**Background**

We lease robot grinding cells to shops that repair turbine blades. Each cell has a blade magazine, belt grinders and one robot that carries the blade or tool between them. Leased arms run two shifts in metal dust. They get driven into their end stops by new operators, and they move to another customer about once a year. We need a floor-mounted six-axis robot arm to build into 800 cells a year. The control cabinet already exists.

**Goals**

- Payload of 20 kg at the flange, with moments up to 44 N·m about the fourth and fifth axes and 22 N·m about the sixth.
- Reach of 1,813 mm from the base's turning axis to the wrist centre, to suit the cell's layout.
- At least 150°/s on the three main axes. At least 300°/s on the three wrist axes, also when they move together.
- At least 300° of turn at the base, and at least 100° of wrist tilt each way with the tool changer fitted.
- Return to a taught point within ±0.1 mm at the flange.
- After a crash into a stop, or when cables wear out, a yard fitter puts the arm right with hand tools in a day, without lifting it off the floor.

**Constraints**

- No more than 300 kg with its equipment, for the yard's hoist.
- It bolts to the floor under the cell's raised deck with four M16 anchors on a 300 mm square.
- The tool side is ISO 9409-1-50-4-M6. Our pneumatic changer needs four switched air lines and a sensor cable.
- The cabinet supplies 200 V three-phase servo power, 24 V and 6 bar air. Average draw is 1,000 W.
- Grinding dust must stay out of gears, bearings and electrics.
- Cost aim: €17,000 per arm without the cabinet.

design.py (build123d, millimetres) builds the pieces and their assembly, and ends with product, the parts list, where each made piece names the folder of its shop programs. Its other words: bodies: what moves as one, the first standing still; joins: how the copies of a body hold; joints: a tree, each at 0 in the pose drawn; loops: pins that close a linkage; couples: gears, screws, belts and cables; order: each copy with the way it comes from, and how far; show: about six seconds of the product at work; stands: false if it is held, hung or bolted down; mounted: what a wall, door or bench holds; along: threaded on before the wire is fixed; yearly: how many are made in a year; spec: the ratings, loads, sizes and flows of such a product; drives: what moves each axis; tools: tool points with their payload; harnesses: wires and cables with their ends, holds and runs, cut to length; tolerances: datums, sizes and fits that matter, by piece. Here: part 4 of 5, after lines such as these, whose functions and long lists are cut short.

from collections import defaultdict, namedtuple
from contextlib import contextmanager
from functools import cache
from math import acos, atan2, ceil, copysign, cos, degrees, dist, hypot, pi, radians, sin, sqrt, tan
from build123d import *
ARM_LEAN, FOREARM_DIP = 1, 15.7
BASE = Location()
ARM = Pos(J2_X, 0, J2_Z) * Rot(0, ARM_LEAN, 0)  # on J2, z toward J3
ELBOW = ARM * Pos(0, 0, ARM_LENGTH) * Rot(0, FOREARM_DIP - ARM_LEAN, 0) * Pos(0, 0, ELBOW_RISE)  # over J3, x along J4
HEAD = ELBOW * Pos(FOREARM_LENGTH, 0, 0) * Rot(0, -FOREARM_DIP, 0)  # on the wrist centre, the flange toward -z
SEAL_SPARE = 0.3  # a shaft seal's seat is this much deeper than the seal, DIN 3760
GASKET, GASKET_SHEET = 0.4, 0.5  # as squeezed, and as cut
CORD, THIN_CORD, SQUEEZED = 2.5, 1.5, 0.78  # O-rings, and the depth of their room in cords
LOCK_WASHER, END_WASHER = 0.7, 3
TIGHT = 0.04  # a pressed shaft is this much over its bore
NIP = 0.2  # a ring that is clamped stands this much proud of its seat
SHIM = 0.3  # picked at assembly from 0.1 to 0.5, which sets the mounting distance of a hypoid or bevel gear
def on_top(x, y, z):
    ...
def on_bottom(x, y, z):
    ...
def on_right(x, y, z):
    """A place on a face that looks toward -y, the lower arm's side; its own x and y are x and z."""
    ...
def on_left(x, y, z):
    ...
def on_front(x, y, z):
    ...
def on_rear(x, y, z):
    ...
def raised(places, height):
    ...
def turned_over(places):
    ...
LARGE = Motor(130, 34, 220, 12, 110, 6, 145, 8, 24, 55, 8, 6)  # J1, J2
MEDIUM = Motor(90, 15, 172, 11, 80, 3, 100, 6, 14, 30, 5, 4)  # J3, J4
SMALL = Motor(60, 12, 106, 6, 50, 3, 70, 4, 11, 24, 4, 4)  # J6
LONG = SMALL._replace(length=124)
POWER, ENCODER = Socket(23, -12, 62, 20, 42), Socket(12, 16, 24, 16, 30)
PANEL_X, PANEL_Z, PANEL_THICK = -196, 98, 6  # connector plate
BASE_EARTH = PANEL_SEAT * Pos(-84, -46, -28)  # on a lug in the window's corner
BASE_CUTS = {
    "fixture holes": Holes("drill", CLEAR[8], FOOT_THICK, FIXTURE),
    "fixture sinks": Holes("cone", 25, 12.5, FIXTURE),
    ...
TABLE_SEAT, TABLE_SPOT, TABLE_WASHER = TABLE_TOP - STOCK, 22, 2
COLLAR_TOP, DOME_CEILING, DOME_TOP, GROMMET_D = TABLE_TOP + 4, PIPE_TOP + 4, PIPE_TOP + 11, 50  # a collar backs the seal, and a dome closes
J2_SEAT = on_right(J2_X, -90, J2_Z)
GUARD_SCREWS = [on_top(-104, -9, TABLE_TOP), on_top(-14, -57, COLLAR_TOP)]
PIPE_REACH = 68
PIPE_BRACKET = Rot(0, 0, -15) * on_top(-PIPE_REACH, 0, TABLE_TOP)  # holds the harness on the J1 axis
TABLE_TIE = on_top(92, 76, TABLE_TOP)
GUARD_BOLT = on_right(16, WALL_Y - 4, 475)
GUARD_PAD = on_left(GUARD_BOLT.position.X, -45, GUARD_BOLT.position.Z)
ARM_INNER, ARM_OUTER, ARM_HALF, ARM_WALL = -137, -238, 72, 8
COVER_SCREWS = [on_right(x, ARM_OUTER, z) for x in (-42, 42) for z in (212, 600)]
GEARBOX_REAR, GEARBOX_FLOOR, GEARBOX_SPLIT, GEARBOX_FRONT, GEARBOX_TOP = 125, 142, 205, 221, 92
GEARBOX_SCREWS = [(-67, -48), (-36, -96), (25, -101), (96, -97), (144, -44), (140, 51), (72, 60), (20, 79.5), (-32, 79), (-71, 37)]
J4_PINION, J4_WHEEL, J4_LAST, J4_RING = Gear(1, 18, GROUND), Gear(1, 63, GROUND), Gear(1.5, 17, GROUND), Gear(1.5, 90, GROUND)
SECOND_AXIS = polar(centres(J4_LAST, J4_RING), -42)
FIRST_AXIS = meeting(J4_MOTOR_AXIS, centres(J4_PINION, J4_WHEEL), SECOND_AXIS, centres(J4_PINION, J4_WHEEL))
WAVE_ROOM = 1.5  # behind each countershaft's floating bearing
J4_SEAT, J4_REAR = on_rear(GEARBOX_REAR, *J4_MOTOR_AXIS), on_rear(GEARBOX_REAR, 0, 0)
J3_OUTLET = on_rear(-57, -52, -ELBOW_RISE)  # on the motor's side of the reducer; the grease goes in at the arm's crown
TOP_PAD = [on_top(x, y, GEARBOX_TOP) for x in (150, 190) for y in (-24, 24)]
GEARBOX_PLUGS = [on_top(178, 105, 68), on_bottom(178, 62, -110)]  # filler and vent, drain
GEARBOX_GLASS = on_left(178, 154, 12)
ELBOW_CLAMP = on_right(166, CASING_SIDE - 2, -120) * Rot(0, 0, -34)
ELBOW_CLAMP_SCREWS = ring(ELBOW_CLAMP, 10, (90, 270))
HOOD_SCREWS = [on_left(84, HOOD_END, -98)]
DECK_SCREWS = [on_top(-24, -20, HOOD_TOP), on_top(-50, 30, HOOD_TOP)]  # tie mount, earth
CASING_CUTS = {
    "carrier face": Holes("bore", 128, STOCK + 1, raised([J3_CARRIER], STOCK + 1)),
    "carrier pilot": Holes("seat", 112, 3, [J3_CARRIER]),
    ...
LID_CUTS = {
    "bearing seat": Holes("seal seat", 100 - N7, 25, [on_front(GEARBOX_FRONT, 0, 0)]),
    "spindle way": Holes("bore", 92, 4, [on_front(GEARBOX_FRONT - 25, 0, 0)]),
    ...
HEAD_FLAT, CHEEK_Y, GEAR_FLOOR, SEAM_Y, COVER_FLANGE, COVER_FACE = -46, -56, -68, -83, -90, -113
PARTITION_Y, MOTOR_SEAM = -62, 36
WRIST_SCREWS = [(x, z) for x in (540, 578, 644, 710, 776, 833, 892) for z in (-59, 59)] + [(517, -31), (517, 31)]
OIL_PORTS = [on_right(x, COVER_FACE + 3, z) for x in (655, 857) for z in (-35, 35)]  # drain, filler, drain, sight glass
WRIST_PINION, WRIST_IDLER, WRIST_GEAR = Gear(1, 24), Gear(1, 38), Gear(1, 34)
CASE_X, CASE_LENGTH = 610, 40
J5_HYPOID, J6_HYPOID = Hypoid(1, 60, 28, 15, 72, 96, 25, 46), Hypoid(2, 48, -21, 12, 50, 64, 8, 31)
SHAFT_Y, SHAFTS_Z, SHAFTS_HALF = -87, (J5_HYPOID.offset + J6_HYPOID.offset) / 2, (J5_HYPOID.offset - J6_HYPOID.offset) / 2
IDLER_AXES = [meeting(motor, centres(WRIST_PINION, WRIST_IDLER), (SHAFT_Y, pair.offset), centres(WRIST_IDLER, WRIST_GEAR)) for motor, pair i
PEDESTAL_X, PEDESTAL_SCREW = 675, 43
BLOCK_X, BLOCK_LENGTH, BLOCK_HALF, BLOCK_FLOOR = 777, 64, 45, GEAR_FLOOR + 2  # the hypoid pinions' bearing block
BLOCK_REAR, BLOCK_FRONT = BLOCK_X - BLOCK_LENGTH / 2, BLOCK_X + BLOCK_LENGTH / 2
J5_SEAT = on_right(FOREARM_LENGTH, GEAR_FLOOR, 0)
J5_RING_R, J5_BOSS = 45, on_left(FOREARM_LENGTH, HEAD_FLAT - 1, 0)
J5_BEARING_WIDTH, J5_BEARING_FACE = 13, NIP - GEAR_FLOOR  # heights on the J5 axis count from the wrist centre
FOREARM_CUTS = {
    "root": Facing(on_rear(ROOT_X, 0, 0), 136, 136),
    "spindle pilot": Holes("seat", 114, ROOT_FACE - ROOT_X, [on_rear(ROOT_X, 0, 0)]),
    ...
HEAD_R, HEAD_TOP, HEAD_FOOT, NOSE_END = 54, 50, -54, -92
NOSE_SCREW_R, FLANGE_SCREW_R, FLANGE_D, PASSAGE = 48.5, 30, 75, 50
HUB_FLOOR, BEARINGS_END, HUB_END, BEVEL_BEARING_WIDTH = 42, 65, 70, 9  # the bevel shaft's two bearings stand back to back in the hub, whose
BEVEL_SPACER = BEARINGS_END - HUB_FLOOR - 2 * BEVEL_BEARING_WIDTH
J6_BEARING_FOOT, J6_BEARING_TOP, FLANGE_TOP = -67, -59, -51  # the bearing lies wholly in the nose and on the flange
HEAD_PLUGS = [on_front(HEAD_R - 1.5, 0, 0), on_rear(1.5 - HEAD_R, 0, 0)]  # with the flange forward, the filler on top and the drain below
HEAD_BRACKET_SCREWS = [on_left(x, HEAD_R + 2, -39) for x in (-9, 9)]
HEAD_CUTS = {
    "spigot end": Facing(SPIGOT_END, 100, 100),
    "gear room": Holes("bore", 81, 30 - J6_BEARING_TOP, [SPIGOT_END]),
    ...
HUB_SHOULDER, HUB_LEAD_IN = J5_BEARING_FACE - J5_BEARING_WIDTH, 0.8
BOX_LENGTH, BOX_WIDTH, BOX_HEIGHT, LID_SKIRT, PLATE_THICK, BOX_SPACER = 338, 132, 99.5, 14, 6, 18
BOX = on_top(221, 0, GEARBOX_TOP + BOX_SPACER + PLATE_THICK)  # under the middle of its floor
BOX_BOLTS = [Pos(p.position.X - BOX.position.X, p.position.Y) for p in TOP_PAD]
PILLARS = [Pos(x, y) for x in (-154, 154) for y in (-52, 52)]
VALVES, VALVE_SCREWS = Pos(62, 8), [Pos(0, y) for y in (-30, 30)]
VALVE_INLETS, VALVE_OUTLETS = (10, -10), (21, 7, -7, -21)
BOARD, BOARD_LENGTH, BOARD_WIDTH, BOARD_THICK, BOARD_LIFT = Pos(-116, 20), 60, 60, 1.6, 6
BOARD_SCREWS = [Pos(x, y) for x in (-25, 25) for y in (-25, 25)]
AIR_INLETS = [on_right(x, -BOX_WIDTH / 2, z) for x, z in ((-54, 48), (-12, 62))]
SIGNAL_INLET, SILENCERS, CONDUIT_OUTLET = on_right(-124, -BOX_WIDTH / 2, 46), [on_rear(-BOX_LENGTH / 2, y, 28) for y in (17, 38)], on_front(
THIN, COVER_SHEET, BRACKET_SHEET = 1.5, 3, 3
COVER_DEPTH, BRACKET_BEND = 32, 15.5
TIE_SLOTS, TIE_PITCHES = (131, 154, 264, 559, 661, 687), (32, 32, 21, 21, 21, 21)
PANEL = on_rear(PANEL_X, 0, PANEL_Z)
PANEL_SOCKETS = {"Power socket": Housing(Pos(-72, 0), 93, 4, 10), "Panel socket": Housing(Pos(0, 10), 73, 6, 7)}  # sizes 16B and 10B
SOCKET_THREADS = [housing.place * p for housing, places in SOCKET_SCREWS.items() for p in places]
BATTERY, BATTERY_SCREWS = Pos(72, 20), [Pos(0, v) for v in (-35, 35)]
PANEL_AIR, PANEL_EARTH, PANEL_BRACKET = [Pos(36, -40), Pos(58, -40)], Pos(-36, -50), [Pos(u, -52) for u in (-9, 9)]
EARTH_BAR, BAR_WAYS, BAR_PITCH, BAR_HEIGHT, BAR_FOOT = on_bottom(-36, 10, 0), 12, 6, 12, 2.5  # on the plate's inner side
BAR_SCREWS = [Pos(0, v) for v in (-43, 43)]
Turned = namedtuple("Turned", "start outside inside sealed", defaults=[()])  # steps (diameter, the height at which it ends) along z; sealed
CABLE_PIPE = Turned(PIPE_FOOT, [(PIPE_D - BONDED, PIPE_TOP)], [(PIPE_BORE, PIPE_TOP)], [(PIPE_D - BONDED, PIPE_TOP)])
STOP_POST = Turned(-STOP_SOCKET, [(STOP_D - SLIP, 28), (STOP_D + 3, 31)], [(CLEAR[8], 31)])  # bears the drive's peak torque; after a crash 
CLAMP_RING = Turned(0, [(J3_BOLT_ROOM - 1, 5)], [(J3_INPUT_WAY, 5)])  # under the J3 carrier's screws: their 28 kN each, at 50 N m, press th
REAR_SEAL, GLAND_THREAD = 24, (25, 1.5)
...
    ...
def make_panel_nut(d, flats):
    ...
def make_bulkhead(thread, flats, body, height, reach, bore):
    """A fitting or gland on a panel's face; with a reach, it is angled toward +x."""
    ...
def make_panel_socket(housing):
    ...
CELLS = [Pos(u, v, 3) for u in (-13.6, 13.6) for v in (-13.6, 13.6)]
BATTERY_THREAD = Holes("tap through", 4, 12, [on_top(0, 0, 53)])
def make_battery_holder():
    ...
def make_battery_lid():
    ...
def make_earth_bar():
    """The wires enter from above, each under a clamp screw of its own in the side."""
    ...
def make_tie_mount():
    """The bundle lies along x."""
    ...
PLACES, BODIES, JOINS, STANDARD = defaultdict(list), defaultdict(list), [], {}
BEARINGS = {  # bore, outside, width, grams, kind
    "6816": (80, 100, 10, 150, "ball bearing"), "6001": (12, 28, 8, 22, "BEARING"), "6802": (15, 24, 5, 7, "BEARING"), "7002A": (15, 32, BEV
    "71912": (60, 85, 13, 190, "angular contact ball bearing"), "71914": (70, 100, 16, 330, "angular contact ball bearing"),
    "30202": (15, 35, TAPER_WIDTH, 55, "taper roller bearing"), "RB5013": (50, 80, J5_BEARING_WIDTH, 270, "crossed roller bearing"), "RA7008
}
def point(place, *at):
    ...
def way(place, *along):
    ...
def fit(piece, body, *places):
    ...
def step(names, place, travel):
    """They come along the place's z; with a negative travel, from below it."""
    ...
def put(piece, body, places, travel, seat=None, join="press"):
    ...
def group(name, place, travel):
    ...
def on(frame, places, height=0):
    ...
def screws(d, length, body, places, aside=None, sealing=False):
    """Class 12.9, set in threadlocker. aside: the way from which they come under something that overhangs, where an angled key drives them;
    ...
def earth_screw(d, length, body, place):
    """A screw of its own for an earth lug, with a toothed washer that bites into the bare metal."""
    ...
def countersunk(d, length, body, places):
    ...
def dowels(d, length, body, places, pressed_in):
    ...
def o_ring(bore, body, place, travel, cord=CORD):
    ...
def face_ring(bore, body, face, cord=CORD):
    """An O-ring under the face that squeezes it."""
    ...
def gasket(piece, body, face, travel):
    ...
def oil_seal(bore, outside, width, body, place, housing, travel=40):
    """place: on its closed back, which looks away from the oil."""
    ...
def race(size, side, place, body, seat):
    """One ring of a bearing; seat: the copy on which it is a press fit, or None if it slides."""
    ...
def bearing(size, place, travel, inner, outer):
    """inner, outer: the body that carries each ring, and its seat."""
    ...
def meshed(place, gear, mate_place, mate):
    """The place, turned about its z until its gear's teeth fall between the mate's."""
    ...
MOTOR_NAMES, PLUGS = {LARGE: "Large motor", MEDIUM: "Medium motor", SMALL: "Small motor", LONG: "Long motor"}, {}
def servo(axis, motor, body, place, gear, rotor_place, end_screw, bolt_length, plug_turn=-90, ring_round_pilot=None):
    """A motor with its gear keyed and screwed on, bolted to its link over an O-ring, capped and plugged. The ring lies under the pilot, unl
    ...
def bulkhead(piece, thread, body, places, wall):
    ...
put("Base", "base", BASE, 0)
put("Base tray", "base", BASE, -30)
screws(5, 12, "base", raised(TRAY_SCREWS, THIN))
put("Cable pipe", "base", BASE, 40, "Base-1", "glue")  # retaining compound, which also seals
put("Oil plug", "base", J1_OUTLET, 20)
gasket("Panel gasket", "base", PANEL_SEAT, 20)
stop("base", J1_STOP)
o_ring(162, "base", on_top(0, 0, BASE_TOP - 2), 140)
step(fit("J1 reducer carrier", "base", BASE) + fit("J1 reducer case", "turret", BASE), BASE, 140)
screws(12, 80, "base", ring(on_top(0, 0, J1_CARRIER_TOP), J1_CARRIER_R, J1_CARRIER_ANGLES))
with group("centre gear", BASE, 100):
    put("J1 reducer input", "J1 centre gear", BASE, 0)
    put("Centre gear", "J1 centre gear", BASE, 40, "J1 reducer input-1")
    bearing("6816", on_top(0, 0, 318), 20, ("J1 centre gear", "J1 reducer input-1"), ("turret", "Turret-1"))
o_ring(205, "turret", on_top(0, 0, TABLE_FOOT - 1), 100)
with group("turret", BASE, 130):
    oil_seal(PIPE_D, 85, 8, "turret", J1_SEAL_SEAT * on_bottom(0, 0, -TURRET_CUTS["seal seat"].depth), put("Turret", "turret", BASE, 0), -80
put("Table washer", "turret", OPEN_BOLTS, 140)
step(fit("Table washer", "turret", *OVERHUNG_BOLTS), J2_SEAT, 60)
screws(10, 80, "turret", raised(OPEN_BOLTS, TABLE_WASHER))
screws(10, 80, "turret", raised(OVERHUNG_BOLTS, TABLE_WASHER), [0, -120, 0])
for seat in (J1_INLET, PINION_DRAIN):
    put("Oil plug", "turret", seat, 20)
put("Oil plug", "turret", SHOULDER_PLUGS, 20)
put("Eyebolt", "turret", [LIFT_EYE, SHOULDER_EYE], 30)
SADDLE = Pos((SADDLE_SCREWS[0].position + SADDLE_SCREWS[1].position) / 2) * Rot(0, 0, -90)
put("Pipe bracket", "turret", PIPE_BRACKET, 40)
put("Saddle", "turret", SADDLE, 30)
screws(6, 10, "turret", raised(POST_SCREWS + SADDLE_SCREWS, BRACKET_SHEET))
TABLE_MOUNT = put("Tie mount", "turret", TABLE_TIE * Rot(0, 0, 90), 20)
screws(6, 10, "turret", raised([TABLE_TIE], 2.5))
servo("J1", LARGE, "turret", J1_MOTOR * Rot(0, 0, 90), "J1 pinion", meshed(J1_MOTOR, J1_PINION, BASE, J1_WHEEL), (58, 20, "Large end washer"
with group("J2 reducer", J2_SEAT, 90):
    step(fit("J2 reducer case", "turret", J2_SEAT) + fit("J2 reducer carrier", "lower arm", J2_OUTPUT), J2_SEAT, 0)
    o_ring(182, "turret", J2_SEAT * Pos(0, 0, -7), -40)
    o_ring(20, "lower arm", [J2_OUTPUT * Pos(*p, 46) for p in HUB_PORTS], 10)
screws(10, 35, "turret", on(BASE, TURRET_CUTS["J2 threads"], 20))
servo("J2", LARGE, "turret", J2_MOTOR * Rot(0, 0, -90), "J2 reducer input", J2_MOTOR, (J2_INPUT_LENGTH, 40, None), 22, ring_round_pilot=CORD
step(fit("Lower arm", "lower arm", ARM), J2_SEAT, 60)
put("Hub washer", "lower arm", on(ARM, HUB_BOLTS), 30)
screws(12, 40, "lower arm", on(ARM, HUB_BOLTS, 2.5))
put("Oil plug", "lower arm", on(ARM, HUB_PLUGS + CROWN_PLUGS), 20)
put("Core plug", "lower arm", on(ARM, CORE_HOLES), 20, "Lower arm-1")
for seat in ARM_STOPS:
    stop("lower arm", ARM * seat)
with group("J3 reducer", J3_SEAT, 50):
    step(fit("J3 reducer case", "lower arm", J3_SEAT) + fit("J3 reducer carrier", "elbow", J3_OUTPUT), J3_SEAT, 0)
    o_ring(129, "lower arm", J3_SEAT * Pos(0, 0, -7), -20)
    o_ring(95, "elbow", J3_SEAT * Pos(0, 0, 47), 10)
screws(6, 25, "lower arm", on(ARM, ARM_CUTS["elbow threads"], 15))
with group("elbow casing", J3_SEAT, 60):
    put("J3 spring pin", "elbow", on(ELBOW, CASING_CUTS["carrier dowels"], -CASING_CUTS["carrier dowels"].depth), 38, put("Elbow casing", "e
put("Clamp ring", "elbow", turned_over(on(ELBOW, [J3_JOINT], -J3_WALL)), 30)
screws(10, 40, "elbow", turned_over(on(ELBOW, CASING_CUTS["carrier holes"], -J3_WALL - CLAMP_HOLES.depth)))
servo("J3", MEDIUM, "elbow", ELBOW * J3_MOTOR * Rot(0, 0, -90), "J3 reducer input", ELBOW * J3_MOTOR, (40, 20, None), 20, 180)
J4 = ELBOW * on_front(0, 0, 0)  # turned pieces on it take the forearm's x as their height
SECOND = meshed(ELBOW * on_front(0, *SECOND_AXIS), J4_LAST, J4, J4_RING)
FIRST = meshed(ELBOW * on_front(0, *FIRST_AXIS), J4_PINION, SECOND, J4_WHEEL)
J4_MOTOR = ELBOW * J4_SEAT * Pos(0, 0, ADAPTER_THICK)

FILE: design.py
COUNTERSHAFTS = {"First countershaft": FIRST, "Second countershaft": SECOND}
put("Wave washer", "elbow", raised(COUNTERSHAFTS.values(), GEARBOX_FLOOR - 8 - WAVE_ROOM / 2), 90)
SIDEWAYS = ELBOW * Plane((0, 0, 0), z_dir=Vector(0, *SECOND_AXIS) - Vector(0, *FIRST_AXIS)).location
with group("countershafts", J4, 90):
    for (piece, axis), key_at in zip(COUNTERSHAFTS.items(), WHEEL_KEY_AT):
        body = f"J4 {piece.lower()}"
        with group(piece.lower(), SIDEWAYS, 40):
            shaft = put(piece, body, axis, 0)
            step(fit("Wheel key", body, axis * Pos(0, 0, key_at)), axis * on_front(0, 0, 0), 20)
            put("Counter wheel", body, axis * Pos(0, 0, key_at - 5), -50, shaft)
            bearing("6001", axis * Pos(0, 0, GEARBOX_FLOOR - 8), -20, (body, shaft), ("elbow", None))

# ---- forearm and wrist, built on a bench
J5, J6 = HEAD * on_right(0, 0, 0), HEAD * on_bottom(0, 0, 0)
SIDE = ELBOW * on_right(0, 0, 0)
with group("forearm", J4, 140):
    put("Forearm", "forearm", ELBOW, 0)
    oil_seal(60, 70, 7, "forearm", ELBOW * J5_BOSS, "Forearm-1")
    bearing("RB5013", J5 * Pos(0, 0, HUB_SHOULDER), 40, ("head", "Wrist head-1"), ("forearm", "Forearm-1"))
    put("Bearing ring", "forearm", on(ELBOW, [J5_SEAT], NIP), 30)
    countersunk(4, 16, "forearm", on(ELBOW * J5_SEAT, RING_HOLES, NIP))
    with group("head", J5, -40):
        put("Wrist head", "head", HEAD, 0)
        bearing("7002A", J5 * Pos(0, 0, HUB_FLOOR), -120, ("J6 bevel shaft", None), ("head", "Wrist head-1"))
        put("Bevel pinion shim", "J6 bevel shaft", J5 * Pos(0, 0, HUB_FLOOR - SHIM), -120)
        put("Bevel pinion", "J6 bevel shaft", J5 * Rot(0, 0, -90), -150)
        put("Bearing spacer", "J6 bevel shaft", J5 * Pos(0, 0, HUB_FLOOR + BEVEL_BEARING_WIDTH), 40)
        bearing("7002A", J5 * Pos(0, 0, BEARINGS_END - BEVEL_BEARING_WIDTH), 30, ("J6 bevel shaft", None), ("head", "Wrist head-1"))
        dowels(4, 12, "head", on(HEAD, HEAD_CUTS["wheel dowels"], -HEAD_CUTS["wheel dowels"].depth), "Wrist head-1")
        for seat in HEAD_PLUGS:
            put("Oil plug", "head", HEAD * seat, 20)
        put("End cap", "head", HEAD * HEAD_CUTS["cap seat"].places[0], 20, "Wrist head-1")
        with group("flange", J6, 120):
            put("Nose", "head", HEAD, 0)
            bearing("RA7008", HEAD * Pos(0, 0, J6_BEARING_FOOT), 20, ("flange", None), ("head", None))  # its thin rings slide on, and are clamped by their faces
            oil_seal(FLANGE_D, 85, 7, "head", HEAD * on_bottom(0, 0, NOSE_END + SEAL_SPARE), "Nose-1")
            put("Flange", "flange", HEAD, -60)
            put("Bevel wheel shim", "flange", HEAD * Pos(0, 0, J6_BEARING_TOP), 20)
            o_ring(67, "flange", HEAD * Pos(0, 0, FLANGE_GROOVE), 20, THIN_CORD)
            dowels(4, 12, "flange", on(HEAD, FLANGE_CUTS["wheel dowel"], -6), "Flange-1")
            face_ring(86, "head", HEAD * Pos(0, 0, HEAD_FOOT), THIN_CORD)
            put("Bevel wheel", "flange", J6, -30)
            screws(4, 30, "flange", on(HEAD, FLANGE_CUTS["screw holes"]))
            put("Wrist pipe", "flange", HEAD, 40, "Bevel wheel-1", "glue")
        screws(4, 25, "head", on(HEAD, NOSE_CUTS["screw holes"]))
        oil_seal(55, 68, 8, "head", HEAD * on_top(0, 0, HEAD_TOP - SEAL_SPARE), "Wrist head-1")
    put("J5 shim", "head", J5 * Pos(0, 0, J5_BEARING_FACE), 30)
    put("J5 web shim", "head", J5 * Pos(0, 0, HUB_END), 30)
    put("J5 hypoid wheel", "head", J5, 30)
    countersunk(5, 16, "head", on(HEAD, HEAD_CUTS["wheel threads"], J5_WEB - HUB_END))
    put("J6 shim", "J6 bevel shaft", J5 * Pos(0, 0, BEARINGS_END), 30)
    put("J6 hypoid wheel", "J6 bevel shaft", J5 * Rot(0, 0, -90), 30)
    put("Small end washer", "J6 bevel shaft", on(J5, BEVEL_END_THREAD, SHIM_ROOM), 20)
    screws(4, 12, "J6 bevel shaft", on(J5, BEVEL_END_THREAD, SHIM_ROOM + END_WASHER))

    SHAFTS = [ELBOW * on_front(0, SHAFT_Y, pair.offset) * Rot(0, 0, -FOREARM_DIP * pair.teeth / pair.starts) for pair in (J5_HYPOID, J6_HYPOID)]
    IDLERS = [meshed(ELBOW * on_front(CASE_X, *idler), WRIST_IDLER, shaft, WRIST_GEAR) for idler, shaft in zip(IDLER_AXES, SHAFTS)]
    dowels(4, 12, "forearm", turned_over(on(ELBOW, FOREARM_CUTS["case dowels"])), "Forearm-1")  # wetted with sealing compound
    with group("drive case", SIDE, -130):
        put("Drive case", "forearm", ELBOW, 0)
        step(fit("Case O ring", "forearm", ELBOW), SIDE, 20)
        for axis, seat, idler in zip(("J5", "J6"), on(ELBOW, WRIST_MOTORS), IDLERS):
            with group(f"{axis} idler", SIDE, 50):
                wheel = put("Idler", f"{axis} idler", idler, 0)
                put("Needle bearing", f"{axis} idler", idler * Pos(0, 0, 0.5), 20, wheel)
                put("Needle bearing", f"{axis} idler", idler * Pos(0, 0, -10.5), -20, wheel)
            step(fit("Thrust washer", "forearm", idler * Pos(0, 0, 11), idler * Pos(0, 0, -12)), SIDE, 50)
            put("Dowel 8x40", "forearm", idler * Pos(0, 0, -CASE_LENGTH / 2), 50, "Drive case-1")  # both ends are wetted with sealing compound
        for axis, motor, seat, idler in zip(("J5", "J6"), (LONG, SMALL), on(ELBOW, WRIST_MOTORS), IDLERS):
            servo(axis, motor, "forearm", seat, "Wrist pinion", meshed(seat, WRIST_PINION, idler, WRIST_IDLER), (motor.shaft_length + END_WASHER, 12, "Small end washer"), 12)
        CASE_MOUNT = put("Tie mount", "forearm", on(ELBOW, CASE_CUTS["tie thread"]), 20)
        screws(6, 10, "forearm", on(ELBOW, CASE_CUTS["tie thread"], 2.5))
    screws(5, 14, "forearm", on(ELBOW, FOREARM_CUTS["case holes"]), sealing=True)
    dowels(4, 12, "forearm", on(ELBOW, FOREARM_CUTS["pedestal dowel"], -6), "Forearm-1")
    dowels(6, 16, "forearm", on(ELBOW, FOREARM_CUTS["block dowels"], -6), "Forearm-1")
    with group("drive shafts", SIDE, 50):
        put("Bearing block", "forearm", ELBOW * on_front(BLOCK_X, BLOCK_FLOOR, SHAFTS_Z) * Rot(0, 0, 90), 0)
        for axis, shaft in zip(("J5", "J6"), SHAFTS):
            body, front, rear = f"{axis} drive shaft", shaft * on_bottom(0, 0, BLOCK_FRONT), shaft * on_top(0, 0, BLOCK_REAR)
            for seat in (front, rear):
                step(race("30202", "outer", seat, "forearm", "Bearing block-1"), seat, -20)
            with group(f"{axis} pinion", shaft, 110):
                step(race("30202", "inner", front, body, put(f"{axis} hypoid pinion", body, shaft, 0)), shaft, -110)
            step(race("30202", "inner", rear, body, None), shaft, -50)
            put("Pinion nut", body, turned_over([rear]), 40)  # sets the preload of the pair
        with group("rear pedestal", J4, -40):
            put("Pedestal", "forearm", ELBOW * on_rear(PEDESTAL_X, GEAR_FLOOR, SHAFTS_Z) * Rot(0, 0, -90), 0)
            for axis, shaft in zip(("J5", "J6"), SHAFTS):
                with group(f"{axis} shaft", shaft, -80):
                    body = f"{axis} drive shaft"
                    bearing("6802", shaft * Pos(0, 0, PEDESTAL_X - 2), 70, (body, put("Drive shaft", body, shaft, 0)), ("forearm", None))
        for k, (axis, shaft) in enumerate(zip(("J5", "J6"), SHAFTS)):
            put("Spring pin", f"{axis} drive shaft", on(shaft, CROSS_PIN, -15), 24, f"Drive shaft-{k + 1}")
    screws(5, 20, "forearm", on(ELBOW, FOREARM_CUTS["pedestal threads"], PEDESTAL_FOOT), sealing=True)
    screws(6, 20, "forearm", on(ELBOW, FOREARM_CUTS["block threads"], BLOCK_FOOT), sealing=True)
    gasket("Wrist gasket", "forearm", SIDE * Pos(0, 0, -SEAM_Y - GASKET), 40)
    step(fit("Wrist cover", "forearm", ELBOW), SIDE, 40)
    screws(5, 16, "forearm", [ELBOW * on_right(x, COVER_FLANGE, z) for x, z in WRIST_SCREWS])
    put("Oil plug", "forearm", on(ELBOW, OIL_PORTS[:3]), 20)
    put("Sight glass", "forearm", ELBOW * OIL_PORTS[3], 20)  # read with the forearm level, when the oil covers both pinions and the bevel pair

    put("Spindle", "forearm", J4, -40)
    screws(8, 25, "forearm", on(ELBOW, FOREARM_CUTS["spindle threads"], 10))
    step(fit("Ring key", "forearm", J4 * Pos(0, 0, RING_KEY_AT)), J4 * on_front(0, 0, 0), 20)
    with group("gearbox cover", J4, -140):
        put("Gearbox cover", "elbow", ELBOW, 0)
        for piece, axis in COUNTERSHAFTS.items():
            bearing("6001", axis * Pos(0, 0, GEARBOX_SPLIT), -30, (f"J4 {piece.lower()}", None), ("elbow", "Gearbox cover-1"))
        bearing("71914", J4 * Pos(0, 0, GEARBOX_FRONT - 25), 40, ("forearm", "Spindle-1"), ("elbow", "Gearbox cover-1"))
        oil_seal(80, 100, 8, "elbow", J4 * Pos(0, 0, GEARBOX_FRONT), "Gearbox cover-1")
    put("Ring gear", "forearm", J4, -110, "Spindle-1")
    put("Spindle spacer", "forearm", J4, -90)
    dowels(6, 16, "elbow", on(ELBOW, LID_CUTS["dowel holes"], -8), "Gearbox cover-1")
# The cover lies metal to metal on the casing, over a film of flange sealant, so the bearings keep their preload
for seat, (u, v) in zip(on(ELBOW, LID_CUTS["screw holes"]), GEARBOX_SCREWS):
    screws(5, 20, "elbow", [seat], way(J4, 2 * u, 2 * v, 0))
bearing("71912", J4 * Pos(0, 0, GEARBOX_REAR), -45, ("forearm", None), ("elbow", "Elbow casing-1"))
face_ring(85, "elbow", ELBOW * J4_REAR, THIN_CORD)
put("Lock nut", "forearm", ELBOW * J4_REAR, 40)
with group("rear cap", ELBOW * J4_REAR, 40):
    oil_seal(55, 70, 8, "elbow", ELBOW * J4_REAR * Pos(0, 0, REAR_SEAL), put("Rear cap", "elbow", ELBOW * J4_REAR, 0), -40)
screws(5, 12, "elbow", on(ELBOW, CASING_CUTS["rear cap threads"], 5))
face_ring(34, "elbow", ELBOW * J4_SEAT, THIN_CORD)
put("Motor adapter", "elbow", ELBOW * J4_SEAT, 30)
servo("J4", MEDIUM, "elbow", J4_MOTOR * Rot(0, 0, 180), "J4 pinion", meshed(J4_MOTOR, J4_PINION, FIRST, J4_WHEEL), (57, 35, None), 45, 0)
for seat in (*GEARBOX_PLUGS, J3_OUTLET):
    put("Oil plug", "elbow", ELBOW * seat, 20)
put("Sight glass", "elbow", ELBOW * GEARBOX_GLASS, 20)

# ---- what carries the harness at the elbow
put("Elbow clamp", "elbow", ELBOW * ELBOW_CLAMP, 60)
screws(6, 12, "elbow", on(ELBOW, ELBOW_CLAMP_SCREWS, BRACKET_SHEET))
HOOD_MOUNT = put("Tie mount", "elbow", ELBOW * HOOD_SCREWS[0] * Rot(0, 0, 90), 20)
screws(6, 10, "elbow", on(ELBOW, HOOD_SCREWS, 2.5))
DECK_MOUNT = put("Tie mount", "elbow", ELBOW * DECK_SCREWS[0] * Rot(0, 0, 90), 20)
screws(6, 12, "elbow", on(ELBOW, DECK_SCREWS[:1], 2.5))
ELBOW_EARTH = earth_screw(6, 10, "elbow", ELBOW * DECK_SCREWS[1])

# ---- tool
TOOL = HEAD * ISO_FACE
HOLDER = HEAD * on_left(0, *tuple(HEAD_BRACKET_SCREWS[0].position)[1:]) * Rot(0, 0, 90)
dowels(4, 12, "flange", on(HEAD, FLANGE_CUTS["dowel hole"], -6), "Flange-1")
put("Tool adapter", "flange", HEAD, -30)
screws(5, 20, "flange", on(HEAD, TOOL_ADAPTER_CUTS["screw holes"]))
dowels(6, 16, "flange", on(HEAD, TOOL_ADAPTER_CUTS["tool dowel"], -7), "Tool adapter-1")
put("Wrist bracket", "head", HOLDER, 30)
screws(6, 10, "head", on(HEAD, HEAD_BRACKET_SCREWS, BRACKET_SHEET))
put("Conduit clamp", "head", HOLDER * CONDUIT_CLAMP, 20)
screws(5, 12, "head", on(HOLDER * CONDUIT_CLAMP, CLAMP_THREADS, BRACKET_SHEET))
step(fit("Tool changer", "flange", TOOL) + fit("Changer swivel", "swivel", TOOL), TOOL, 30)
screws(6, 30, "flange", on(HEAD, TOOL_ADAPTER_CUTS["tool threads"], 20))

# ---- valve box
BOX_AT = ELBOW * BOX
BOX_FLOOR = BOX_AT * Pos(0, 0, THIN)
AIR_ELBOWS, SIGNAL_ELBOW = [BOX_AT * p * Rot(0, 0, turn_) for p, turn_ in zip(AIR_INLETS, (210, 170))], BOX_AT * SIGNAL_INLET * Rot(0, 0, 235)
put("Box spacer", "elbow", on(ELBOW, TOP_PAD), 30)
with group("valve box", BOX_AT, 60):
    put("Equipment plate", "elbow", BOX_AT, 0)
    put("Valve box", "elbow", BOX_AT, 30)
    put("Pillar", "elbow", on(BOX_AT, PILLARS), 110)
    screws(4, 16, "elbow", turned_over(on(BOX_AT, PILLARS[:1] + PILLARS[2:], -PLATE_THICK)))
    BOX_EARTH = earth_screw(4, 16, "elbow", *turned_over(on(BOX_AT, PILLARS[1:2], -PLATE_THICK)))
    bulkhead("Air elbow", 12, "elbow", AIR_ELBOWS, THIN)
    bulkhead("Signal elbow", 20, "elbow", [SIGNAL_ELBOW], THIN)
    bulkhead("Silencer", 12, "elbow", on(BOX_AT, SILENCERS), THIN)
    bulkhead("Conduit gland", 25, "elbow", [BOX_AT * CONDUIT_OUTLET], THIN)
    put("Valve block", "elbow", BOX_FLOOR * VALVES, 110)
    screws(4, 25, "elbow", on(BOX_FLOOR * VALVES, VALVE_SCREWS, 17.5))
    put("Board spacer", "elbow", on(BOX_FLOOR * BOARD, BOARD_SCREWS), 110)
    put("Interface board", "elbow", BOX_FLOOR * BOARD * Pos(0, 0, BOARD_LIFT), 110)
    screws(3, 14, "elbow", on(BOX_FLOOR * BOARD, BOARD_SCREWS, BOARD_LIFT + BOARD_THICK))
screws(6, 35, "elbow", on(BOX_FLOOR, BOX_BOLTS))

# ---- what closes round the harness once it is laid, against the grinding dust
PIPE_GROMMET, BORE_GLAND = on_top(0, 0, DOME_TOP), ELBOW * J4_REAR * Pos(0, 0, span(REAR_CAP)[1])
put("Pipe grommet", "turret", PIPE_GROMMET, 20, "Turret-1")
put("Bore gland", "elbow", BORE_GLAND, 20)

# ---- connector plate, which is wired while it is off the base
PANEL_FACE = PANEL * Pos(0, 0, PANEL_THICK)
BASE_BRACKET = PANEL * on_bottom(0, PANEL_BRACKET[0].position.Y, 0) * Rot(0, 0, -90)
CASTING_EARTH = earth_screw(6, 10, "base", BASE_EARTH)
with group("connector plate", PANEL, 140):
    put("Connector plate", "base", PANEL, 0)
    for piece, housing in PANEL_SOCKETS.items():
        put(piece, "base", PANEL_FACE * housing.place, 30)
    screws(4, 10, "base", on(PANEL_FACE, SOCKET_THREADS, 4))
    put("Battery holder", "base", PANEL_FACE * BATTERY, 30)
    screws(4, 10, "base", on(PANEL_FACE * BATTERY, BATTERY_SCREWS, 4))
    bulkhead("Air union", 12, "base", on(PANEL_FACE, PANEL_AIR), PANEL_THICK)
    put("Base bracket", "base", BASE_BRACKET, 30)
    screws(6, 10, "base", turned_over(on(PANEL, PANEL_BRACKET, -BRACKET_SHEET)))
    put("Earth bar", "base", PANEL * EARTH_BAR, 30)
    screws(4, 8, "base", on(PANEL * EARTH_BAR, BAR_SCREWS, BAR_FOOT))
    PLATE_EARTH = earth_screw(6, 8, "base", *turned_over([PANEL * PANEL_EARTH]))
screws(5, 16, "base", on(BASE, BASE_CUTS["panel threads"], GASKET + PANEL_THICK))
put("Cell", "base", on(PANEL_FACE * BATTERY, CELLS), 60)
put("Battery lid", "base", PANEL_FACE * BATTERY * BATTERY_THREAD.places[0], 20)
screws(4, 12, "base", on(PANEL_FACE * BATTERY, BATTERY_THREAD, 4))

# ---- covers
step(fit("Cable cover", "lower arm", ARM), J2_SEAT, 40)
screws(8, 12, "lower arm", on(ARM, COVER_SCREWS, COVER_SHEET))
gasket("Motor gasket", "forearm", SIDE * Pos(0, 0, -MOTOR_SEAM), -40)
step(fit("Motor cover", "forearm", ELBOW), SIDE, -40)
screws(5, 16, "forearm", on(ELBOW, FOREARM_CUTS["motor cover threads"], 7 + GASKET))
with group("cable guard", BASE, 220):
    put("Clinch nut", "turret", GUARD_PAD * Pos(0, 0, THIN), 20, put("Cable guard", "turret", BASE, 0))
screws(6, 40, "turret", [GUARD_BOLT])
screws(6, 10, "turret", raised(GUARD_SCREWS, THIN))
with group("lid", BOX_AT, 30):
    put("Lid gasket", "elbow", BOX_AT * on_bottom(0, 0, BOX_HEIGHT), 20, put("Box lid", "elbow", BOX_AT * on_bottom(0, 0, BOX_HEIGHT + THIN), 0), "glue")  # self-adhesive
screws(4, 8, "elbow", on(BOX_AT, PILLARS, BOX_HEIGHT + THIN))


# ================================================================ wiring
# Supply rails, all from the controller's cabinet, which holds their breaker and fuses and the fence's interlock, through the two sockets of the connector plate:
#   200 V three-phase from the six-axis amplifier, which the stop buttons' contactors cut: J1 12.5 A, J2 13.5 A (34 A for a second), J3, J4 5 A (15 A), J5 4.2 A (13 A), J6 2.6 A (8 A)
#   24 V 4 A from the amplifier's brake outputs, which open with the stop circuit: one pair to each motor's power plug
#   5 V 1 A from the servo card, with a serial pair: one screened cable to each encoder; 6 V from the four C cells keeps their count
#   24 V 0.5 A from the robot I/O: the tool cable to the interface board, which feeds two valves and the tool changer's two lock sensors
# Earth: from the sockets' leading PE contacts to the earth bar, and from there a wire of its own to each motor, the base, its plate, the elbow and the valve box.
# Each encoder cable's screen goes by a pin of its own to the cabinet's earth plate, and at the motor to the encoder's frame.
# Air, 6 bar: two tubes from the connector plate to the valve block, and four from there to the tool changer (lock, unlock, grip, release).
def tie(copy, place, at, along):
    return {"tie": copy, "at": point(place, *at), "along": way(place, *along)}


def end(copy, by, place, at, out, **more):
    return {"on": copy, "by": by, "at": point(place, *at), "out": way(place, *out), **more}


def led(place, *points):
    return [point(place, *p) for p in points]


def braided(*via):
    return {"via": list(via), "cover": "braid"}


def hose(start, finish, colour="blue"):
    return {"kind": f"{colour} PU hose 6x4", "d": 6, "from": start, "to": finish}


MOTOR_WIRES = {"J1": ("AWG12", 12.5), "J2": ("4 mm2", 13.5), "J3": ("AWG18", 5), "J4": ("AWG18", 5), "J5": ("AWG18", 4.2), "J6": ("AWG20", 2.6)}  # size, amps without end at the rated torque
ENCODER_CORES = [("5V", "red"), ("0V", "black"), ("SD", "white"), ("*SD", "blue")]
TOOL_CORES = [("+24V", "brown"), ("GND", "blue"), ("RO1", "white"), ("RO2", "grey"), ("RI1", "black"), ("RI2", "pink")]
MOTOR_PINS = {"U": 1, "V": 2, "PE": 3, "BK+": 4, "BK-": 5, "W": 6}  # 3 is the leading earth contact of the M23 5+PE insert
EARTHED = [("power.PE", "4 mm2"), ("signal.PE", "AWG16"), ("base earth.1", "4 mm2"), ("plate earth.1", "4 mm2"), ("elbow earth.1", "AWG16"), ("box earth.1", "AWG16")]
ARM_WIRES, ARM_CABLES = [], []
for k, (axis, (gauge, amps)) in enumerate(MOTOR_WIRES.items()):
    cores = [("U", gauge, "red", amps), ("V", gauge, "white", amps), ("W", gauge, "black", amps), ("BK+", "AWG22", "orange", 0.6), ("BK-", "AWG22", "blue", 0.6)]
    ARM_WIRES += [[f"{axis} {net}", f"power.{5 * k + n + 1}", f"{axis} power.{MOTOR_PINS[net]}", f"{size} {colour} flex 600 V", load] for n, (net, size, colour, load) in enumerate(cores)]
    EARTHED.append((f"{axis} power.{MOTOR_PINS['PE']}", gauge))
    ARM_WIRES += [["6V", "plus splice.1", f"{axis} encoder.5", "AWG24 red flex", 0.01], ["0VB", "minus splice.1", f"{axis} encoder.6", "AWG24 black flex", 0.01]]
    ARM_CABLES.append({"kind": "4x0.14 screened twisted-pair robot cable", "d": 4.4, "from": "signal", "to": f"{axis} encoder",
                       "cores": [[f"{axis} {net}", str(4 * k + n + 1), str(n + 1), colour, 0.15] for n, (net, colour) in enumerate(ENCODER_CORES)] + [[f"{axis} screen", str(31 + k), "7", "grey", 0]]})
ARM_WIRES += [["PE", f"earth bar.{n + 1}", to, f"{gauge} green-yellow flex"] for n, (to, gauge) in enumerate(EARTHED)]
COVER_Y = ARM_OUTER - COVER_DEPTH + 15
ARM_HARNESS = {
    "name": "Arm",
    "after": "Screw M6x35-1",
    "ends": {
        **{name: end("Connector plate-1", f"heavy-duty {housing.columns * housing.rows}", PANEL_FACE * housing.place, (0, 0, -14), (0, 0, -1), drawn=f"{piece}-1", amps=amps, keyed="by its size", fitted_in_place=True)
           for name, amps, (piece, housing) in zip(("power", "signal"), (16, 10), PANEL_SOCKETS.items())},
        **{f"air in {k + 1}": end(f"Air union-{k + 1}", "fitting", PANEL_FACE * seat, (0, 0, -12), (0, 0, -1)) for k, seat in enumerate(PANEL_AIR)},
        **{f"air out {k + 1}": end(f"Air elbow-{k + 1}", "fitting", seat, (20, 0, 15), (1, 0, 0)) for k, seat in enumerate(AIR_ELBOWS)},
        "battery": end("Battery holder-1", "solder", PANEL_FACE * BATTERY, (0, 0, -8), (0, 0, -1), pitch=5),
        "plus splice": {"by": "splice", "at": [-165, -71, 116], "along": [1, 0.1, -0.2]},
        "minus splice": {"by": "splice", "at": [-138, -58, 104], "along": [1, 0.7, -0.6]},
        "earth bar": end("Earth bar-1", "ferrule", PANEL * EARTH_BAR, (0, 0, BAR_HEIGHT), (0, 0, 1), row=way(PANEL * EARTH_BAR, 0, 1, 0), pitch=BAR_PITCH),
        "base earth": end(CASTING_EARTH, "ring M6", BASE_EARTH, (0, 0, 0), (1, 0, 0), row=way(BASE_EARTH)),
        "plate earth": end(PLATE_EARTH, "ring M6", PANEL * PANEL_EARTH, (0, 0, 0), (0.7, 0.7, 0), row=way(PANEL, 0, 0, -1)),
        "elbow earth": end(ELBOW_EARTH, "ring M6", ELBOW * DECK_SCREWS[1], (0, 0, 0), (0.6, 0.8, 0), row=way(ELBOW)),
        "box earth": end(BOX_EARTH, "ring M4", BOX_AT * PILLARS[1], (0, 0, -PLATE_THICK), (-1, 0, 0), row=way(BOX_AT, 0, 0, -1)),
        "tool": end("Signal elbow-1", "mould", SIGNAL_ELBOW, (40, 0, 20), (1, 0, 0)),
        **PLUGS,
    },
    "holds": {
        "base": tie("Base bracket-1", BASE_BRACKET, (29.5, 0, 110), (0, 0, 1)),
        "grommet": {"by": "Pipe grommet-1", "at": point(PIPE_GROMMET, 0, 0, 0), "along": way(PIPE_GROMMET)},
        "pipe": tie("Pipe bracket-1", PIPE_BRACKET, (PIPE_REACH, 0, 88), (0, 0, 1)),
        "table": tie(TABLE_MOUNT, TABLE_TIE, (0, 0, 15), (0, 1, 0)),
        "saddle": tie("Saddle-1", SADDLE, (34, 0, 32.5), (1, 0, -0.27)),
        "arm foot": tie("Cable cover-1", ARM, (0, COVER_Y - 3, 108), (0, 0, 1)),
        "arm heel": tie("Cable cover-1", ARM, (0, COVER_Y, TIE_SLOTS[0]), (0, 0, 1)),
        "arm shin": tie("Cable cover-1", ARM, (0, COVER_Y, TIE_SLOTS[1]), (0, 0, 1)),
        "arm low": tie("Cable cover-1", ARM, (0, COVER_Y, TIE_SLOTS[2]), (0, 0, 1)),
        "arm high": tie("Cable cover-1", ARM, (0, COVER_Y, TIE_SLOTS[3]), (0, 0, 1)),
        "arm tab": tie("Cable cover-1", ARM, (-2, COVER_Y, TIE_SLOTS[4]), (0, 0, 1)),
        "arm top": tie("Cable cover-1", ARM, (0, COVER_Y, TIE_SLOTS[5]), (0.2, 0, 1)),
        "elbow": tie("Elbow clamp-1", ELBOW * ELBOW_CLAMP, (35, 6, 32), (0, -1, 0)),
        "hood": tie(HOOD_MOUNT, ELBOW * HOOD_SCREWS[0], (0, 0, 21), (0, 1, 0)),
        "deck": tie(DECK_MOUNT, ELBOW * DECK_SCREWS[0], (0, 0, 17), (0, -1, 0)),
        "fork": {"at": point(ELBOW, 34, -86, 52), "along": way(ELBOW, 0.66, 0, 0.75)},
        "bore": {"by": "Bore gland-1", "at": point(BORE_GLAND, 0, 0, 10), "along": way(BORE_GLAND, 0, 0, -1)},
        "case": tie(CASE_MOUNT, ELBOW * CASE_CUTS["tie thread"].places[0], (0, 0, 16), (-1, 0, 0)),
    },
    "runs": [
        ["power", 140, "base"], ["signal", 115, "base"], ["air in 1", 140, "base"], ["air in 2", 147, "base"], ["plate earth", 175, "base"],
        ["earth bar", 115, "base"], ["base earth", 150, "base"],
        ["battery", 31, "plus splice", 34, "minus splice", 95, "base"],
        # a slack turn winds and unwinds with the turret; its sleeve takes the rubbing on the tray, the pipe and the bracket
        {"via": ["base", 1000, *led(BASE, (-35, 20, 55), (5, 95, 30), (85, 85, 24), (120, 0, 24), (85, -88, 26), (0, -120, 45), (-65, -80, 85), (-50, -20, 125), (-8, 0, 175), (0, 0, 260)), "grommet", 75, "pipe"], "cover": "sleeve"},
        braided("pipe", 385, *led(BASE, (12, 12, 482), (18, -18, 482), (24, -24, 432), (60, 5, 420), (98, 28, 385)), "table"),
        braided("table", 235, *led(BASE, (88, 150, 358), (60, 194, 372), (22, 200, 415)), "J1 power"),
        braided("table", 295, *led(BASE, (90, 155, 354), (55, 200, 364), (0, 200, 405), (-16, 196, 465)), "J1 encoder"),
        braided("pipe", 335, *led(BASE, (14, 5, 478), (20, -25, 468), (28, -28, 428), (70, -5, 428), (125, 20, 436), (158, 48, 440)), "J2 power"),
        braided("pipe", 415, *led(BASE, (16, 20, 485), (20, -12, 505), (18, -34, 465), (30, -22, 418), (72, 18, 412), (120, 70, 432)), "J2 encoder"),
        {"via": ["pipe", 255, *led(BASE, (-6, 8, 472), (-34, -2, 486), (-64, -8, 470), (-62, -16, 410), (-58, -45, 380)), "saddle"], "cover": "ties"},
        {"via": ["saddle", 667, *led(BASE, (-40, -150, 335), (5, -215, 295), (50, -265, 295), (95, -292, 315), (135, -300, 350), (160, -297, 415), (165, -290, 477), (155, -270, 548)), "arm foot"], "cover": "grey conduit 28"},
        ["arm foot", 23, "arm heel", 23, "arm shin"],
        {"via": ["arm shin", 111, "arm low", 296, "arm high", 103, "arm tab", 26.5, "arm top"], "cover": "ties"},
        {"via": ["arm top", 615, *led(BASE, (180, -262, 1270), (215, -272, 1305), (275, -278, 1325), (365, -270, 1335), (450, -240, 1340), (495, -185, 1335), (480, -130, 1320), (435, -110, 1295)), "elbow"], "cover": "grey sleeve"},
        braided("elbow", 270, *led(ELBOW, (160, -90, -190), (130, -20, -212), (105, 55, -215)), "J3 power"),
        braided("elbow", 345, *led(ELBOW, (160, -90, -195), (135, -10, -218), (108, 80, -218), (60, 108, -212)), "J3 encoder"),
        braided("elbow", 335, *led(ELBOW, (160, -92, -185), (135, -40, -192), (115, 30, -180), (95, 100, -160)), "hood"),
        braided("hood", 175, *led(ELBOW, (70, 140, -58), (30, 162, -66), (0, 168, -58)), "J4 power"),
        braided("hood", 220, *led(ELBOW, (65, 132, -54), (20, 146, -70), (-25, 160, -84)), "J4 encoder"),
        ["hood", 190, *led(ELBOW, (70, 105, -56), (10, 75, -60)), "elbow earth"],
        ["hood", 285, *led(ELBOW, (68, 106, -55), (30, 66, -48), (15, 46, -12), (20, 46, 60)), "box earth"],
        ["hood", 225, *led(ELBOW, (72, 108, -54), (25, 66, -55), (-18, 25, -52)), "deck"],
        braided("hood", 320, *led(ELBOW, (66, 116, -46), (0, 80, -44), (-35, 42, -30), (-15, 6, -8)), "bore"),
        {"via": ["deck", 160, *led(ELBOW, (-22, -68, -30), (0, -85, 12)), "fork"], "cover": "ties"},
        ["fork", 166, *led(ELBOW, (98, -102, 116)), "air out 1"],
        ["fork", 218, *led(ELBOW, (100, -108, 112), (150, -106, 160)), "air out 2"],
        ["fork", 93, "tool"],
        braided("bore", 608, *led(ELBOW, (170, 0, 0), (330, -6, 0), (440, -10, -18), (485, 0, -31), (540, 22, -28)), "case"),
        braided("case", 262, *led(ELBOW, (650, 34, -16), (664, 38, 8), (640, 38, 30), (560, 38, 20)), "J5 power"),
        ["case", 322, *led(ELBOW, (655, 36, -20), (676, 42, 8), (645, 44, 36), (540, 46, 24)), "J5 encoder"],
        ["case", 105, *led(ELBOW, (680, 38, -20)), "J6 power"],
        ["case", 140, *led(ELBOW, (690, 45, -28)), "J6 encoder"],
    ],
    "wires": ARM_WIRES + [["6V", "battery.1", "plus splice.1", "AWG22 red", 0.01], ["0VB", "battery.2", "minus splice.1", "AWG22 black", 0.01]],
    "cables": [hose("air in 1", "air out 1"), hose("air in 2", "air out 2"),
               {"kind": "6x0.14 grey robot cable", "d": 5, "from": "signal", "to": "tool", "cores": [[net, str(25 + n), str(n + 1), colour, 0.2] for n, (net, colour) in enumerate(TOOL_CORES)]},
               *reversed(ARM_CABLES)],
}
VALVE_BLOCK, GLAND = BOX_FLOOR * VALVES, BOX_AT * CONDUIT_OUTLET

BOX_HARNESSES = [
    {"name": "Box inlet", "after": "Screw M3x14-1",
     "ends": {"socket": end("Signal elbow-1", "solder", SIGNAL_ELBOW, (0, 0, -12), (0, 0, -1), pitch=2), "board": {"board": "Interface board-1", "ref": "J1"}},
     "runs": [["socket", 75, "board"]],
     "wires": [[net, f"socket.{n + 1}", f"board.{n + 1}", f"AWG24 {colour}", 0.2] for n, (net, colour) in enumerate(TOOL_CORES)]},
    {"name": "Valves", "after": "Screw M3x14-1",
     "ends": {"board": {"board": "Interface board-1", "ref": "J2", "keyed": "by its length and label"}, "valves": end("Valve block-1", "JST PA 4", VALVE_BLOCK, (-30, -10, 46), (0, 0, 1), row=way(VALVE_BLOCK, 0, 1, 0))},
     "runs": [{"via": ["board", 170, "valves"], "cover": "sleeve"}],
     "wires": [[net, f"board.{n + 1}", f"valves.{n + 1}", f"AWG24 {colour}", 0.05] for n, (net, colour) in enumerate([("RO1", "white"), ("GND", "blue"), ("RO2", "grey"), ("GND", "blue")])]},
    *[{"name": f"Box air {k + 1}", "after": "Screw M3x14-1",
       "ends": {"wall": end(f"Air elbow-{k + 1}", "fitting", seat, (0, 0, -12), (0, 0, -1)), "valve": end("Valve block-1", "fitting", VALVE_BLOCK, (-32, y, 10), (-1, 0, 0))},
       "runs": [["wall", length, "valve"]], "cables": [hose("wall", "valve")]} for k, (seat, y, length) in enumerate(zip(AIR_ELBOWS, VALVE_INLETS, (135, 100)))],
]
TOOL_HARNESS = {
    "name": "Tool",
    "after": "Screw M6x35-1",
    "ends": {
        "board": {"board": "Interface board-1", "ref": "J3", "keyed": "by its length and label"},
        **{f"valve {k + 1}": end("Valve block-1", "fitting", VALVE_BLOCK, (32, y, 10), (1, 0, 0)) for k, y in enumerate(VALVE_OUTLETS)},
        **{f"changer {k + 1}": end("Changer swivel-1", "fitting", TOOL * CHANGER_SIDE, (x, y, -68), (0, 0, -1)) for k, (x, y) in enumerate(((-9, -8), (0, -8), (-9, 1), (0, 1)))},
        "sensors": end("Changer swivel-1", "mould", TOOL * CHANGER_SIDE, (8, -3, -68), (0, 0, -1)),
    },
    "holds": {"gland": {"by": "Conduit gland-1", "at": point(GLAND, 0, 0, 12), "along": way(GLAND)},
              "holder": {"by": "Conduit clamp-1", "at": point(HOLDER * CONDUIT_CLAMP, 0, 0, CLAMP_RISE), "along": way(HOLDER * CONDUIT_CLAMP, 1, 0, 0)},
              "fork": {"at": point(TOOL * CHANGER_SIDE, -3, -3, -106), "along": way(TOOL * CHANGER_SIDE)}},
    "runs": [["board", 325, *led(BOX_AT, (-60, 40, 60), (60, 40, 66)), "gland"], *[[f"valve {k + 1}", length, "gland"] for k, length in enumerate((102, 99, 98, 100))],
             # the conduit keeps the hoses from kinking; its loop on the wrist's far side is the slack for the whole of J4 and J5
             {"via": ["gland", 1050, *led(HEAD, (-230, 0, 195), (-60, 20, 140), (100, 60, 100), (190, 135, 20), (170, 200, -55), (100, 190, -75), (45, 155, -55)), "holder"], "cover": "conduit 22"},
             {"via": ["holder", 255, *led(HEAD, (-50, 102, -10), (-102, 98, -55), (-110, 114, -110), (-88, 102, -135)), "fork"], "cover": "ties"},
             *[["fork", 39, f"changer {k}"] for k in (1, 2, 3, 4)], ["fork", 40.5, "sensors"]],
    "cables": [*[hose(f"valve {k}", f"changer {k}", "blue" if k < 3 else "black") for k in (1, 2, 3, 4)],
               {"kind": "4x0.14 robot cable", "d": 3.8, "from": "board", "to": "sensors",
                "cores": [[net, str(n + 1), str(n + 1), colour, 0.03] for n, (net, colour) in enumerate([("+24VF", "brown"), ("GND", "blue"), ("RI1", "black"), ("RI2", "white")])]}],
}
HARNESSES = [ARM_HARNESS, *BOX_HARNESSES, TOOL_HARNESS]

def copies(piece, shape):
    return [place * shape for place in PLACES[piece]]


if __name__ == "__main__":
    assembly = Compound(children=[
        *copies("Base", make_base()),  # Base
        *copies("Base tray", make_base_tray()),  # Base tray
        *copies("Cable pipe", make_turned(CABLE_PIPE)),  # Cable pipe
        *copies("Panel gasket", make_gasket(*GASKETS["panel"])),  # Panel gasket
        *copies("Connector plate", make_connector_plate()),  # Connector plate
        *copies("Power socket", make_panel_socket(PANEL_SOCKETS["Power socket"])),  # Power socket
        *copies("Panel socket", make_panel_socket(PANEL_SOCKETS["Panel socket"])),  # Panel socket
        *copies("Screw M4x10", make_screw(4, 10)),  # Screw M4x10
        *copies("Battery holder", make_battery_holder()),  # Battery holder
        *copies("Air union", make_bulkhead(12, 15, 12, 16, 0, 4)),  # Air union
        *copies("Panel nut M12", make_panel_nut(12, 15)),  # Panel nut M12
        *copies("Base bracket", make_tie_bracket(*BRACKETS["base"])),  # Base bracket
        *copies("Screw M6x10", make_screw(6, 10)),  # Screw M6x10
        *copies("Earth lock washer M6", make_lock_washer(6.4, 11)),  # Earth lock washer M6
        *copies("Earth bar", make_earth_bar()),  # Earth bar
        *copies("Screw M6x8", make_screw(6, 8)),  # Screw M6x8
        *copies("Screw M5x16", make_screw(5, 16)),  # Screw M5x16
        *copies("Cell", make_turned(Turned(0, [(26.2, 48.5), (7, 50)], []))),  # Cell
        *copies("Battery lid", make_battery_lid()),  # Battery lid
        *copies("Screw M4x12", make_screw(4, 12)),  # Screw M4x12
        *copies("Stop post", make_turned(STOP_POST)),  # Stop post
        *copies("Stop buffer", make_stop_buffer()),  # Stop buffer
        *copies("Screw M8x70", make_screw(8, 70)),  # Screw M8x70
        *copies("O ring 162x2.5", make_o_ring(162, 2.5)),  # O ring 162x2.5
        *copies("J1 reducer carrier", make_j1_carrier()),  # J1 reducer carrier
        *copies("J1 reducer case", make_j1_case()),  # J1 reducer case
        *copies("Screw M12x80", make_screw(12, 80)),  # Screw M12x80
        *copies("J1 reducer input", make_j1_input()),  # J1 reducer input
        *copies("Centre gear", make_centre_gear()),  # Centre gear
        *copies("Bearing 6816 inner", make_race(*BEARINGS["6816"][:3], True)),  # Bearing 6816 inner
        *copies("Bearing 6816 outer", make_race(*BEARINGS["6816"][:3], False)),  # Bearing 6816 outer
        *copies("O ring 205x2.5", make_o_ring(205, 2.5)),  # O ring 205x2.5
        *copies("Turret", make_turret()),  # Turret
        *copies("Table washer", make_ring(10.5, 18, TABLE_WASHER)),  # Table washer
        *copies("Screw M10x80", make_screw(10, 80)),  # Screw M10x80
        *copies("Pipe grommet", make_turned(Turned(-8, [(GROMMET_D + 0.4, 0), (GROMMET_D + 10, 6)], [(ARM_BUNDLE, 6)]))),  # Pipe grommet
        *copies("Oil seal 65x85x8", make_oil_seal(65, 85, 8)),  # Oil seal 65x85x8
        *copies("Oil plug", make_oil_plug(False)),  # Oil plug
        *copies("Eyebolt", make_eyebolt()),  # Eyebolt
        *copies("Pipe bracket", make_tie_bracket(*BRACKETS["pipe"])),  # Pipe bracket
        *copies("Saddle", make_tie_bracket(*BRACKETS["saddle"])),  # Saddle
        *copies("Tie mount", make_tie_mount()),  # Tie mount
        *copies("O ring 105x2.5", make_o_ring(105, 2.5)),  # O ring 105x2.5
        *copies("Large motor housing", make_motor_housing(LARGE)),  # Large motor housing
        *copies("Large motor stator", make_stator(LARGE)),  # Large motor stator
        *copies("Large motor brake", make_brake(LARGE)),  # Large motor brake
        *copies("Large motor encoder", make_encoder(LARGE)),  # Large motor encoder
        *copies("Large motor rotor", make_rotor(LARGE)),  # Large motor rotor
        *copies("J1 pinion", make_j1_pinion()),  # J1 pinion
        *copies("Large end washer", make_ring(6.4, 28, 3)),  # Large end washer
        *copies("Screw M6x20", make_screw(6, 20)),  # Screw M6x20
        *copies("Screw M8x25", make_screw(8, 25)),  # Screw M8x25
        *copies("Large encoder cap", make_encoder_cap(LARGE)),  # Large encoder cap
        *copies("Screw M4x20", make_screw(4, 20)),  # Screw M4x20
        *copies("Power plug", make_angled_plug(POWER)),  # Power plug
        *copies("Encoder plug", make_angled_plug(ENCODER)),  # Encoder plug
        *copies("J2 reducer case", make_j2_case()),  # J2 reducer case
        *copies("J2 reducer carrier", make_j2_carrier()),  # J2 reducer carrier
        *copies("O ring 182x2.5", make_o_ring(182, 2.5)),  # O ring 182x2.5
        *copies("O ring 20x2.5", make_o_ring(20, 2.5)),  # O ring 20x2.5
        *copies("Screw M10x35", make_screw(10, 35)),  # Screw M10x35
        *copies("O ring 110x2.5", make_o_ring(110, 2.5)),  # O ring 110x2.5
        *copies("J2 reducer input", make_j2_input()),  # J2 reducer input
        *copies("Screw M8x22", make_screw(8, 22)),  # Screw M8x22
        *copies("Lower arm", make_lower_arm()),  # Lower arm
        *copies("Hub washer", make_ring(13, 20, 2.5)),  # Hub washer
        *copies("Screw M12x40", make_screw(12, 40)),  # Screw M12x40
        *copies("Core plug", make_turned(Turned(-8, [(40.09, 0), (45, 2)], [(36, 0), (0, 2)]))),  # Core plug
        *copies("J3 reducer case", make_j3_case()),  # J3 reducer case
        *copies("J3 reducer carrier", make_j3_carrier()),  # J3 reducer carrier
        *copies("O ring 129x2.5", make_o_ring(129, 2.5)),  # O ring 129x2.5
        *copies("O ring 95x2.5", make_o_ring(95, 2.5)),  # O ring 95x2.5
        *copies("Screw M6x25", make_screw(6, 25)),  # Screw M6x25
        *copies("Elbow casing", make_elbow_casing()),  # Elbow casing
        *copies("J3 spring pin", make_ring(7, 12 + 2 * TIGHT, 28)),  # J3 spring pin
        *copies("Clamp ring", make_turned(CLAMP_RING, CLAMP_HOLES)),  # Clamp ring
        *copies("Screw M10x40", make_screw(10, 40)),  # Screw M10x40
        *copies("Medium motor housing", make_motor_housing(MEDIUM)),  # Medium motor housing
        *copies("Medium motor stator", make_stator(MEDIUM)),  # Medium motor stator
        *copies("Medium motor brake", make_brake(MEDIUM)),  # Medium motor brake
        *copies("Medium motor encoder", make_encoder(MEDIUM)),  # Medium motor encoder
        *copies("Medium motor rotor", make_rotor(MEDIUM)),  # Medium motor rotor
        *copies("J3 reducer input", make_j3_input()),  # J3 reducer input
        *copies("Medium encoder cap", make_encoder_cap(MEDIUM)),  # Medium encoder cap
        *copies("Screw M4x25", make_screw(4, 25)),  # Screw M4x25
        *copies("Bearing 6001 inner", make_race(*BEARINGS["6001"][:3], True)),  # Bearing 6001 inner
        *copies("Bearing 6001 outer", make_race(*BEARINGS["6001"][:3], False)),  # Bearing 6001 outer
        *copies("Wave washer", make_wave_washer(21, 27, 0.3, WAVE_ROOM + 0.4)),  # Wave washer
        *copies("First countershaft", make_first_countershaft()),  # First countershaft
        *copies("Wheel key", make_key(WHEEL_KEY)),  # Wheel key
        *copies("Counter wheel", make_counter_wheel()),  # Counter wheel
        *copies("Second countershaft", make_second_countershaft()),  # Second countershaft
        *copies("Bearing 71912 inner", make_race(*BEARINGS["71912"][:3], True)),  # Bearing 71912 inner
        *copies("Bearing 71912 outer", make_race(*BEARINGS["71912"][:3], False)),  # Bearing 71912 outer
        *copies("O ring 34x1.5", make_o_ring(34, 1.5)),  # O ring 34x1.5
        *copies("Motor adapter", make_motor_adapter()),  # Motor adapter
        *copies("O ring 75x2.5", make_o_ring(75, 2.5)),  # O ring 75x2.5
        *copies("J4 pinion", make_j4_pinion()),  # J4 pinion
        *copies("Screw M4x35", make_screw(4, 35)),  # Screw M4x35
        *copies("Screw M6x45", make_screw(6, 45)),  # Screw M6x45
        *copies("Forearm", make_forearm()),  # Forearm
        *copies("Oil seal 60x70x7", make_oil_seal(60, 70, 7)),  # Oil seal 60x70x7
        *copies("Bearing RB5013 inner", make_race(*BEARINGS["RB5013"][:3], True)),  # Bearing RB5013 inner
        *copies("Bearing RB5013 outer", make_race(*BEARINGS["RB5013"][:3], False)),  # Bearing RB5013 outer
        *copies("Bearing ring", make_turned(BEARING_RING, RING_HOLES)),  # Bearing ring
        *copies("Countersunk screw M4x16", make_countersunk_screw(4, 16)),  # Countersunk screw M4x16
        *copies("Wrist head", make_wrist_head()),  # Wrist head
        *copies("Bearing 7002A inner", make_race(*BEARINGS["7002A"][:3], True)),  # Bearing 7002A inner
        *copies("Bearing 7002A outer", make_race(*BEARINGS["7002A"][:3], False)),  # Bearing 7002A outer
        *copies("Bevel pinion", make_bevel_pinion()),  # Bevel pinion
        *copies("Bearing spacer", make_ring(15.05, 20, BEVEL_SPACER)),  # Bearing spacer
        *copies("Bevel pinion shim", make_ring(15.1, 20, SHIM)),  # Bevel pinion shim
        *copies("End cap", make_turned(Turned(-7, [(50.2, 0)], [(46, -2), (0, 0)]))),  # End cap
        *copies("Nose", make_turned(NOSE, *NOSE_CUTS.values())),  # Nose
        *copies("Bearing RA7008 inner", make_race(*BEARINGS["RA7008"][:3], True)),  # Bearing RA7008 inner
        *copies("Bearing RA7008 outer", make_race(*BEARINGS["RA7008"][:3], False)),  # Bearing RA7008 outer
        *copies("Oil seal 75x85x7", make_oil_seal(75, 85, 7)),  # Oil seal 75x85x7
        *copies("Flange", make_turned(FLANGE, *FLANGE_CUTS.values())),  # Flange
        *copies("O ring 67x1.5", make_o_ring(67, 1.5)),  # O ring 67x1.5
        *copies("O ring 86x1.5", make_o_ring(86, 1.5)),  # O ring 86x1.5
        *copies("Bevel wheel", make_bevel_wheel()),  # Bevel wheel
        *copies("Bevel wheel shim", make_ring(70.1, 75, SHIM)),  # Bevel wheel shim
        *copies("Screw M4x30", make_screw(4, 30)),  # Screw M4x30
        *copies("Wrist pipe", make_turned(WRIST_PIPE)),  # Wrist pipe
        *copies("Oil seal 55x68x8", make_oil_seal(55, 68, 8)),  # Oil seal 55x68x8
        *copies("J5 shim", make_ring(50.1, 58, SHIM)),  # J5 shim
        *copies("J5 web shim", make_web_shim()),  # J5 web shim
        *copies("J5 hypoid wheel", make_j5_wheel()),  # J5 hypoid wheel
        *copies("Countersunk screw M5x16", make_countersunk_screw(5, 16)),  # Countersunk screw M5x16
        *copies("J6 shim", make_ring(14.1, 20, SHIM)),  # J6 shim
        *copies("J6 hypoid wheel", make_j6_wheel()),  # J6 hypoid wheel
        *copies("Small end washer", make_ring(4.3, 17, END_WASHER)),  # Small end washer
        *copies("Case O ring", make_case_ring()),  # Case O ring
        *copies("Drive case", make_drive_case()),  # Drive case
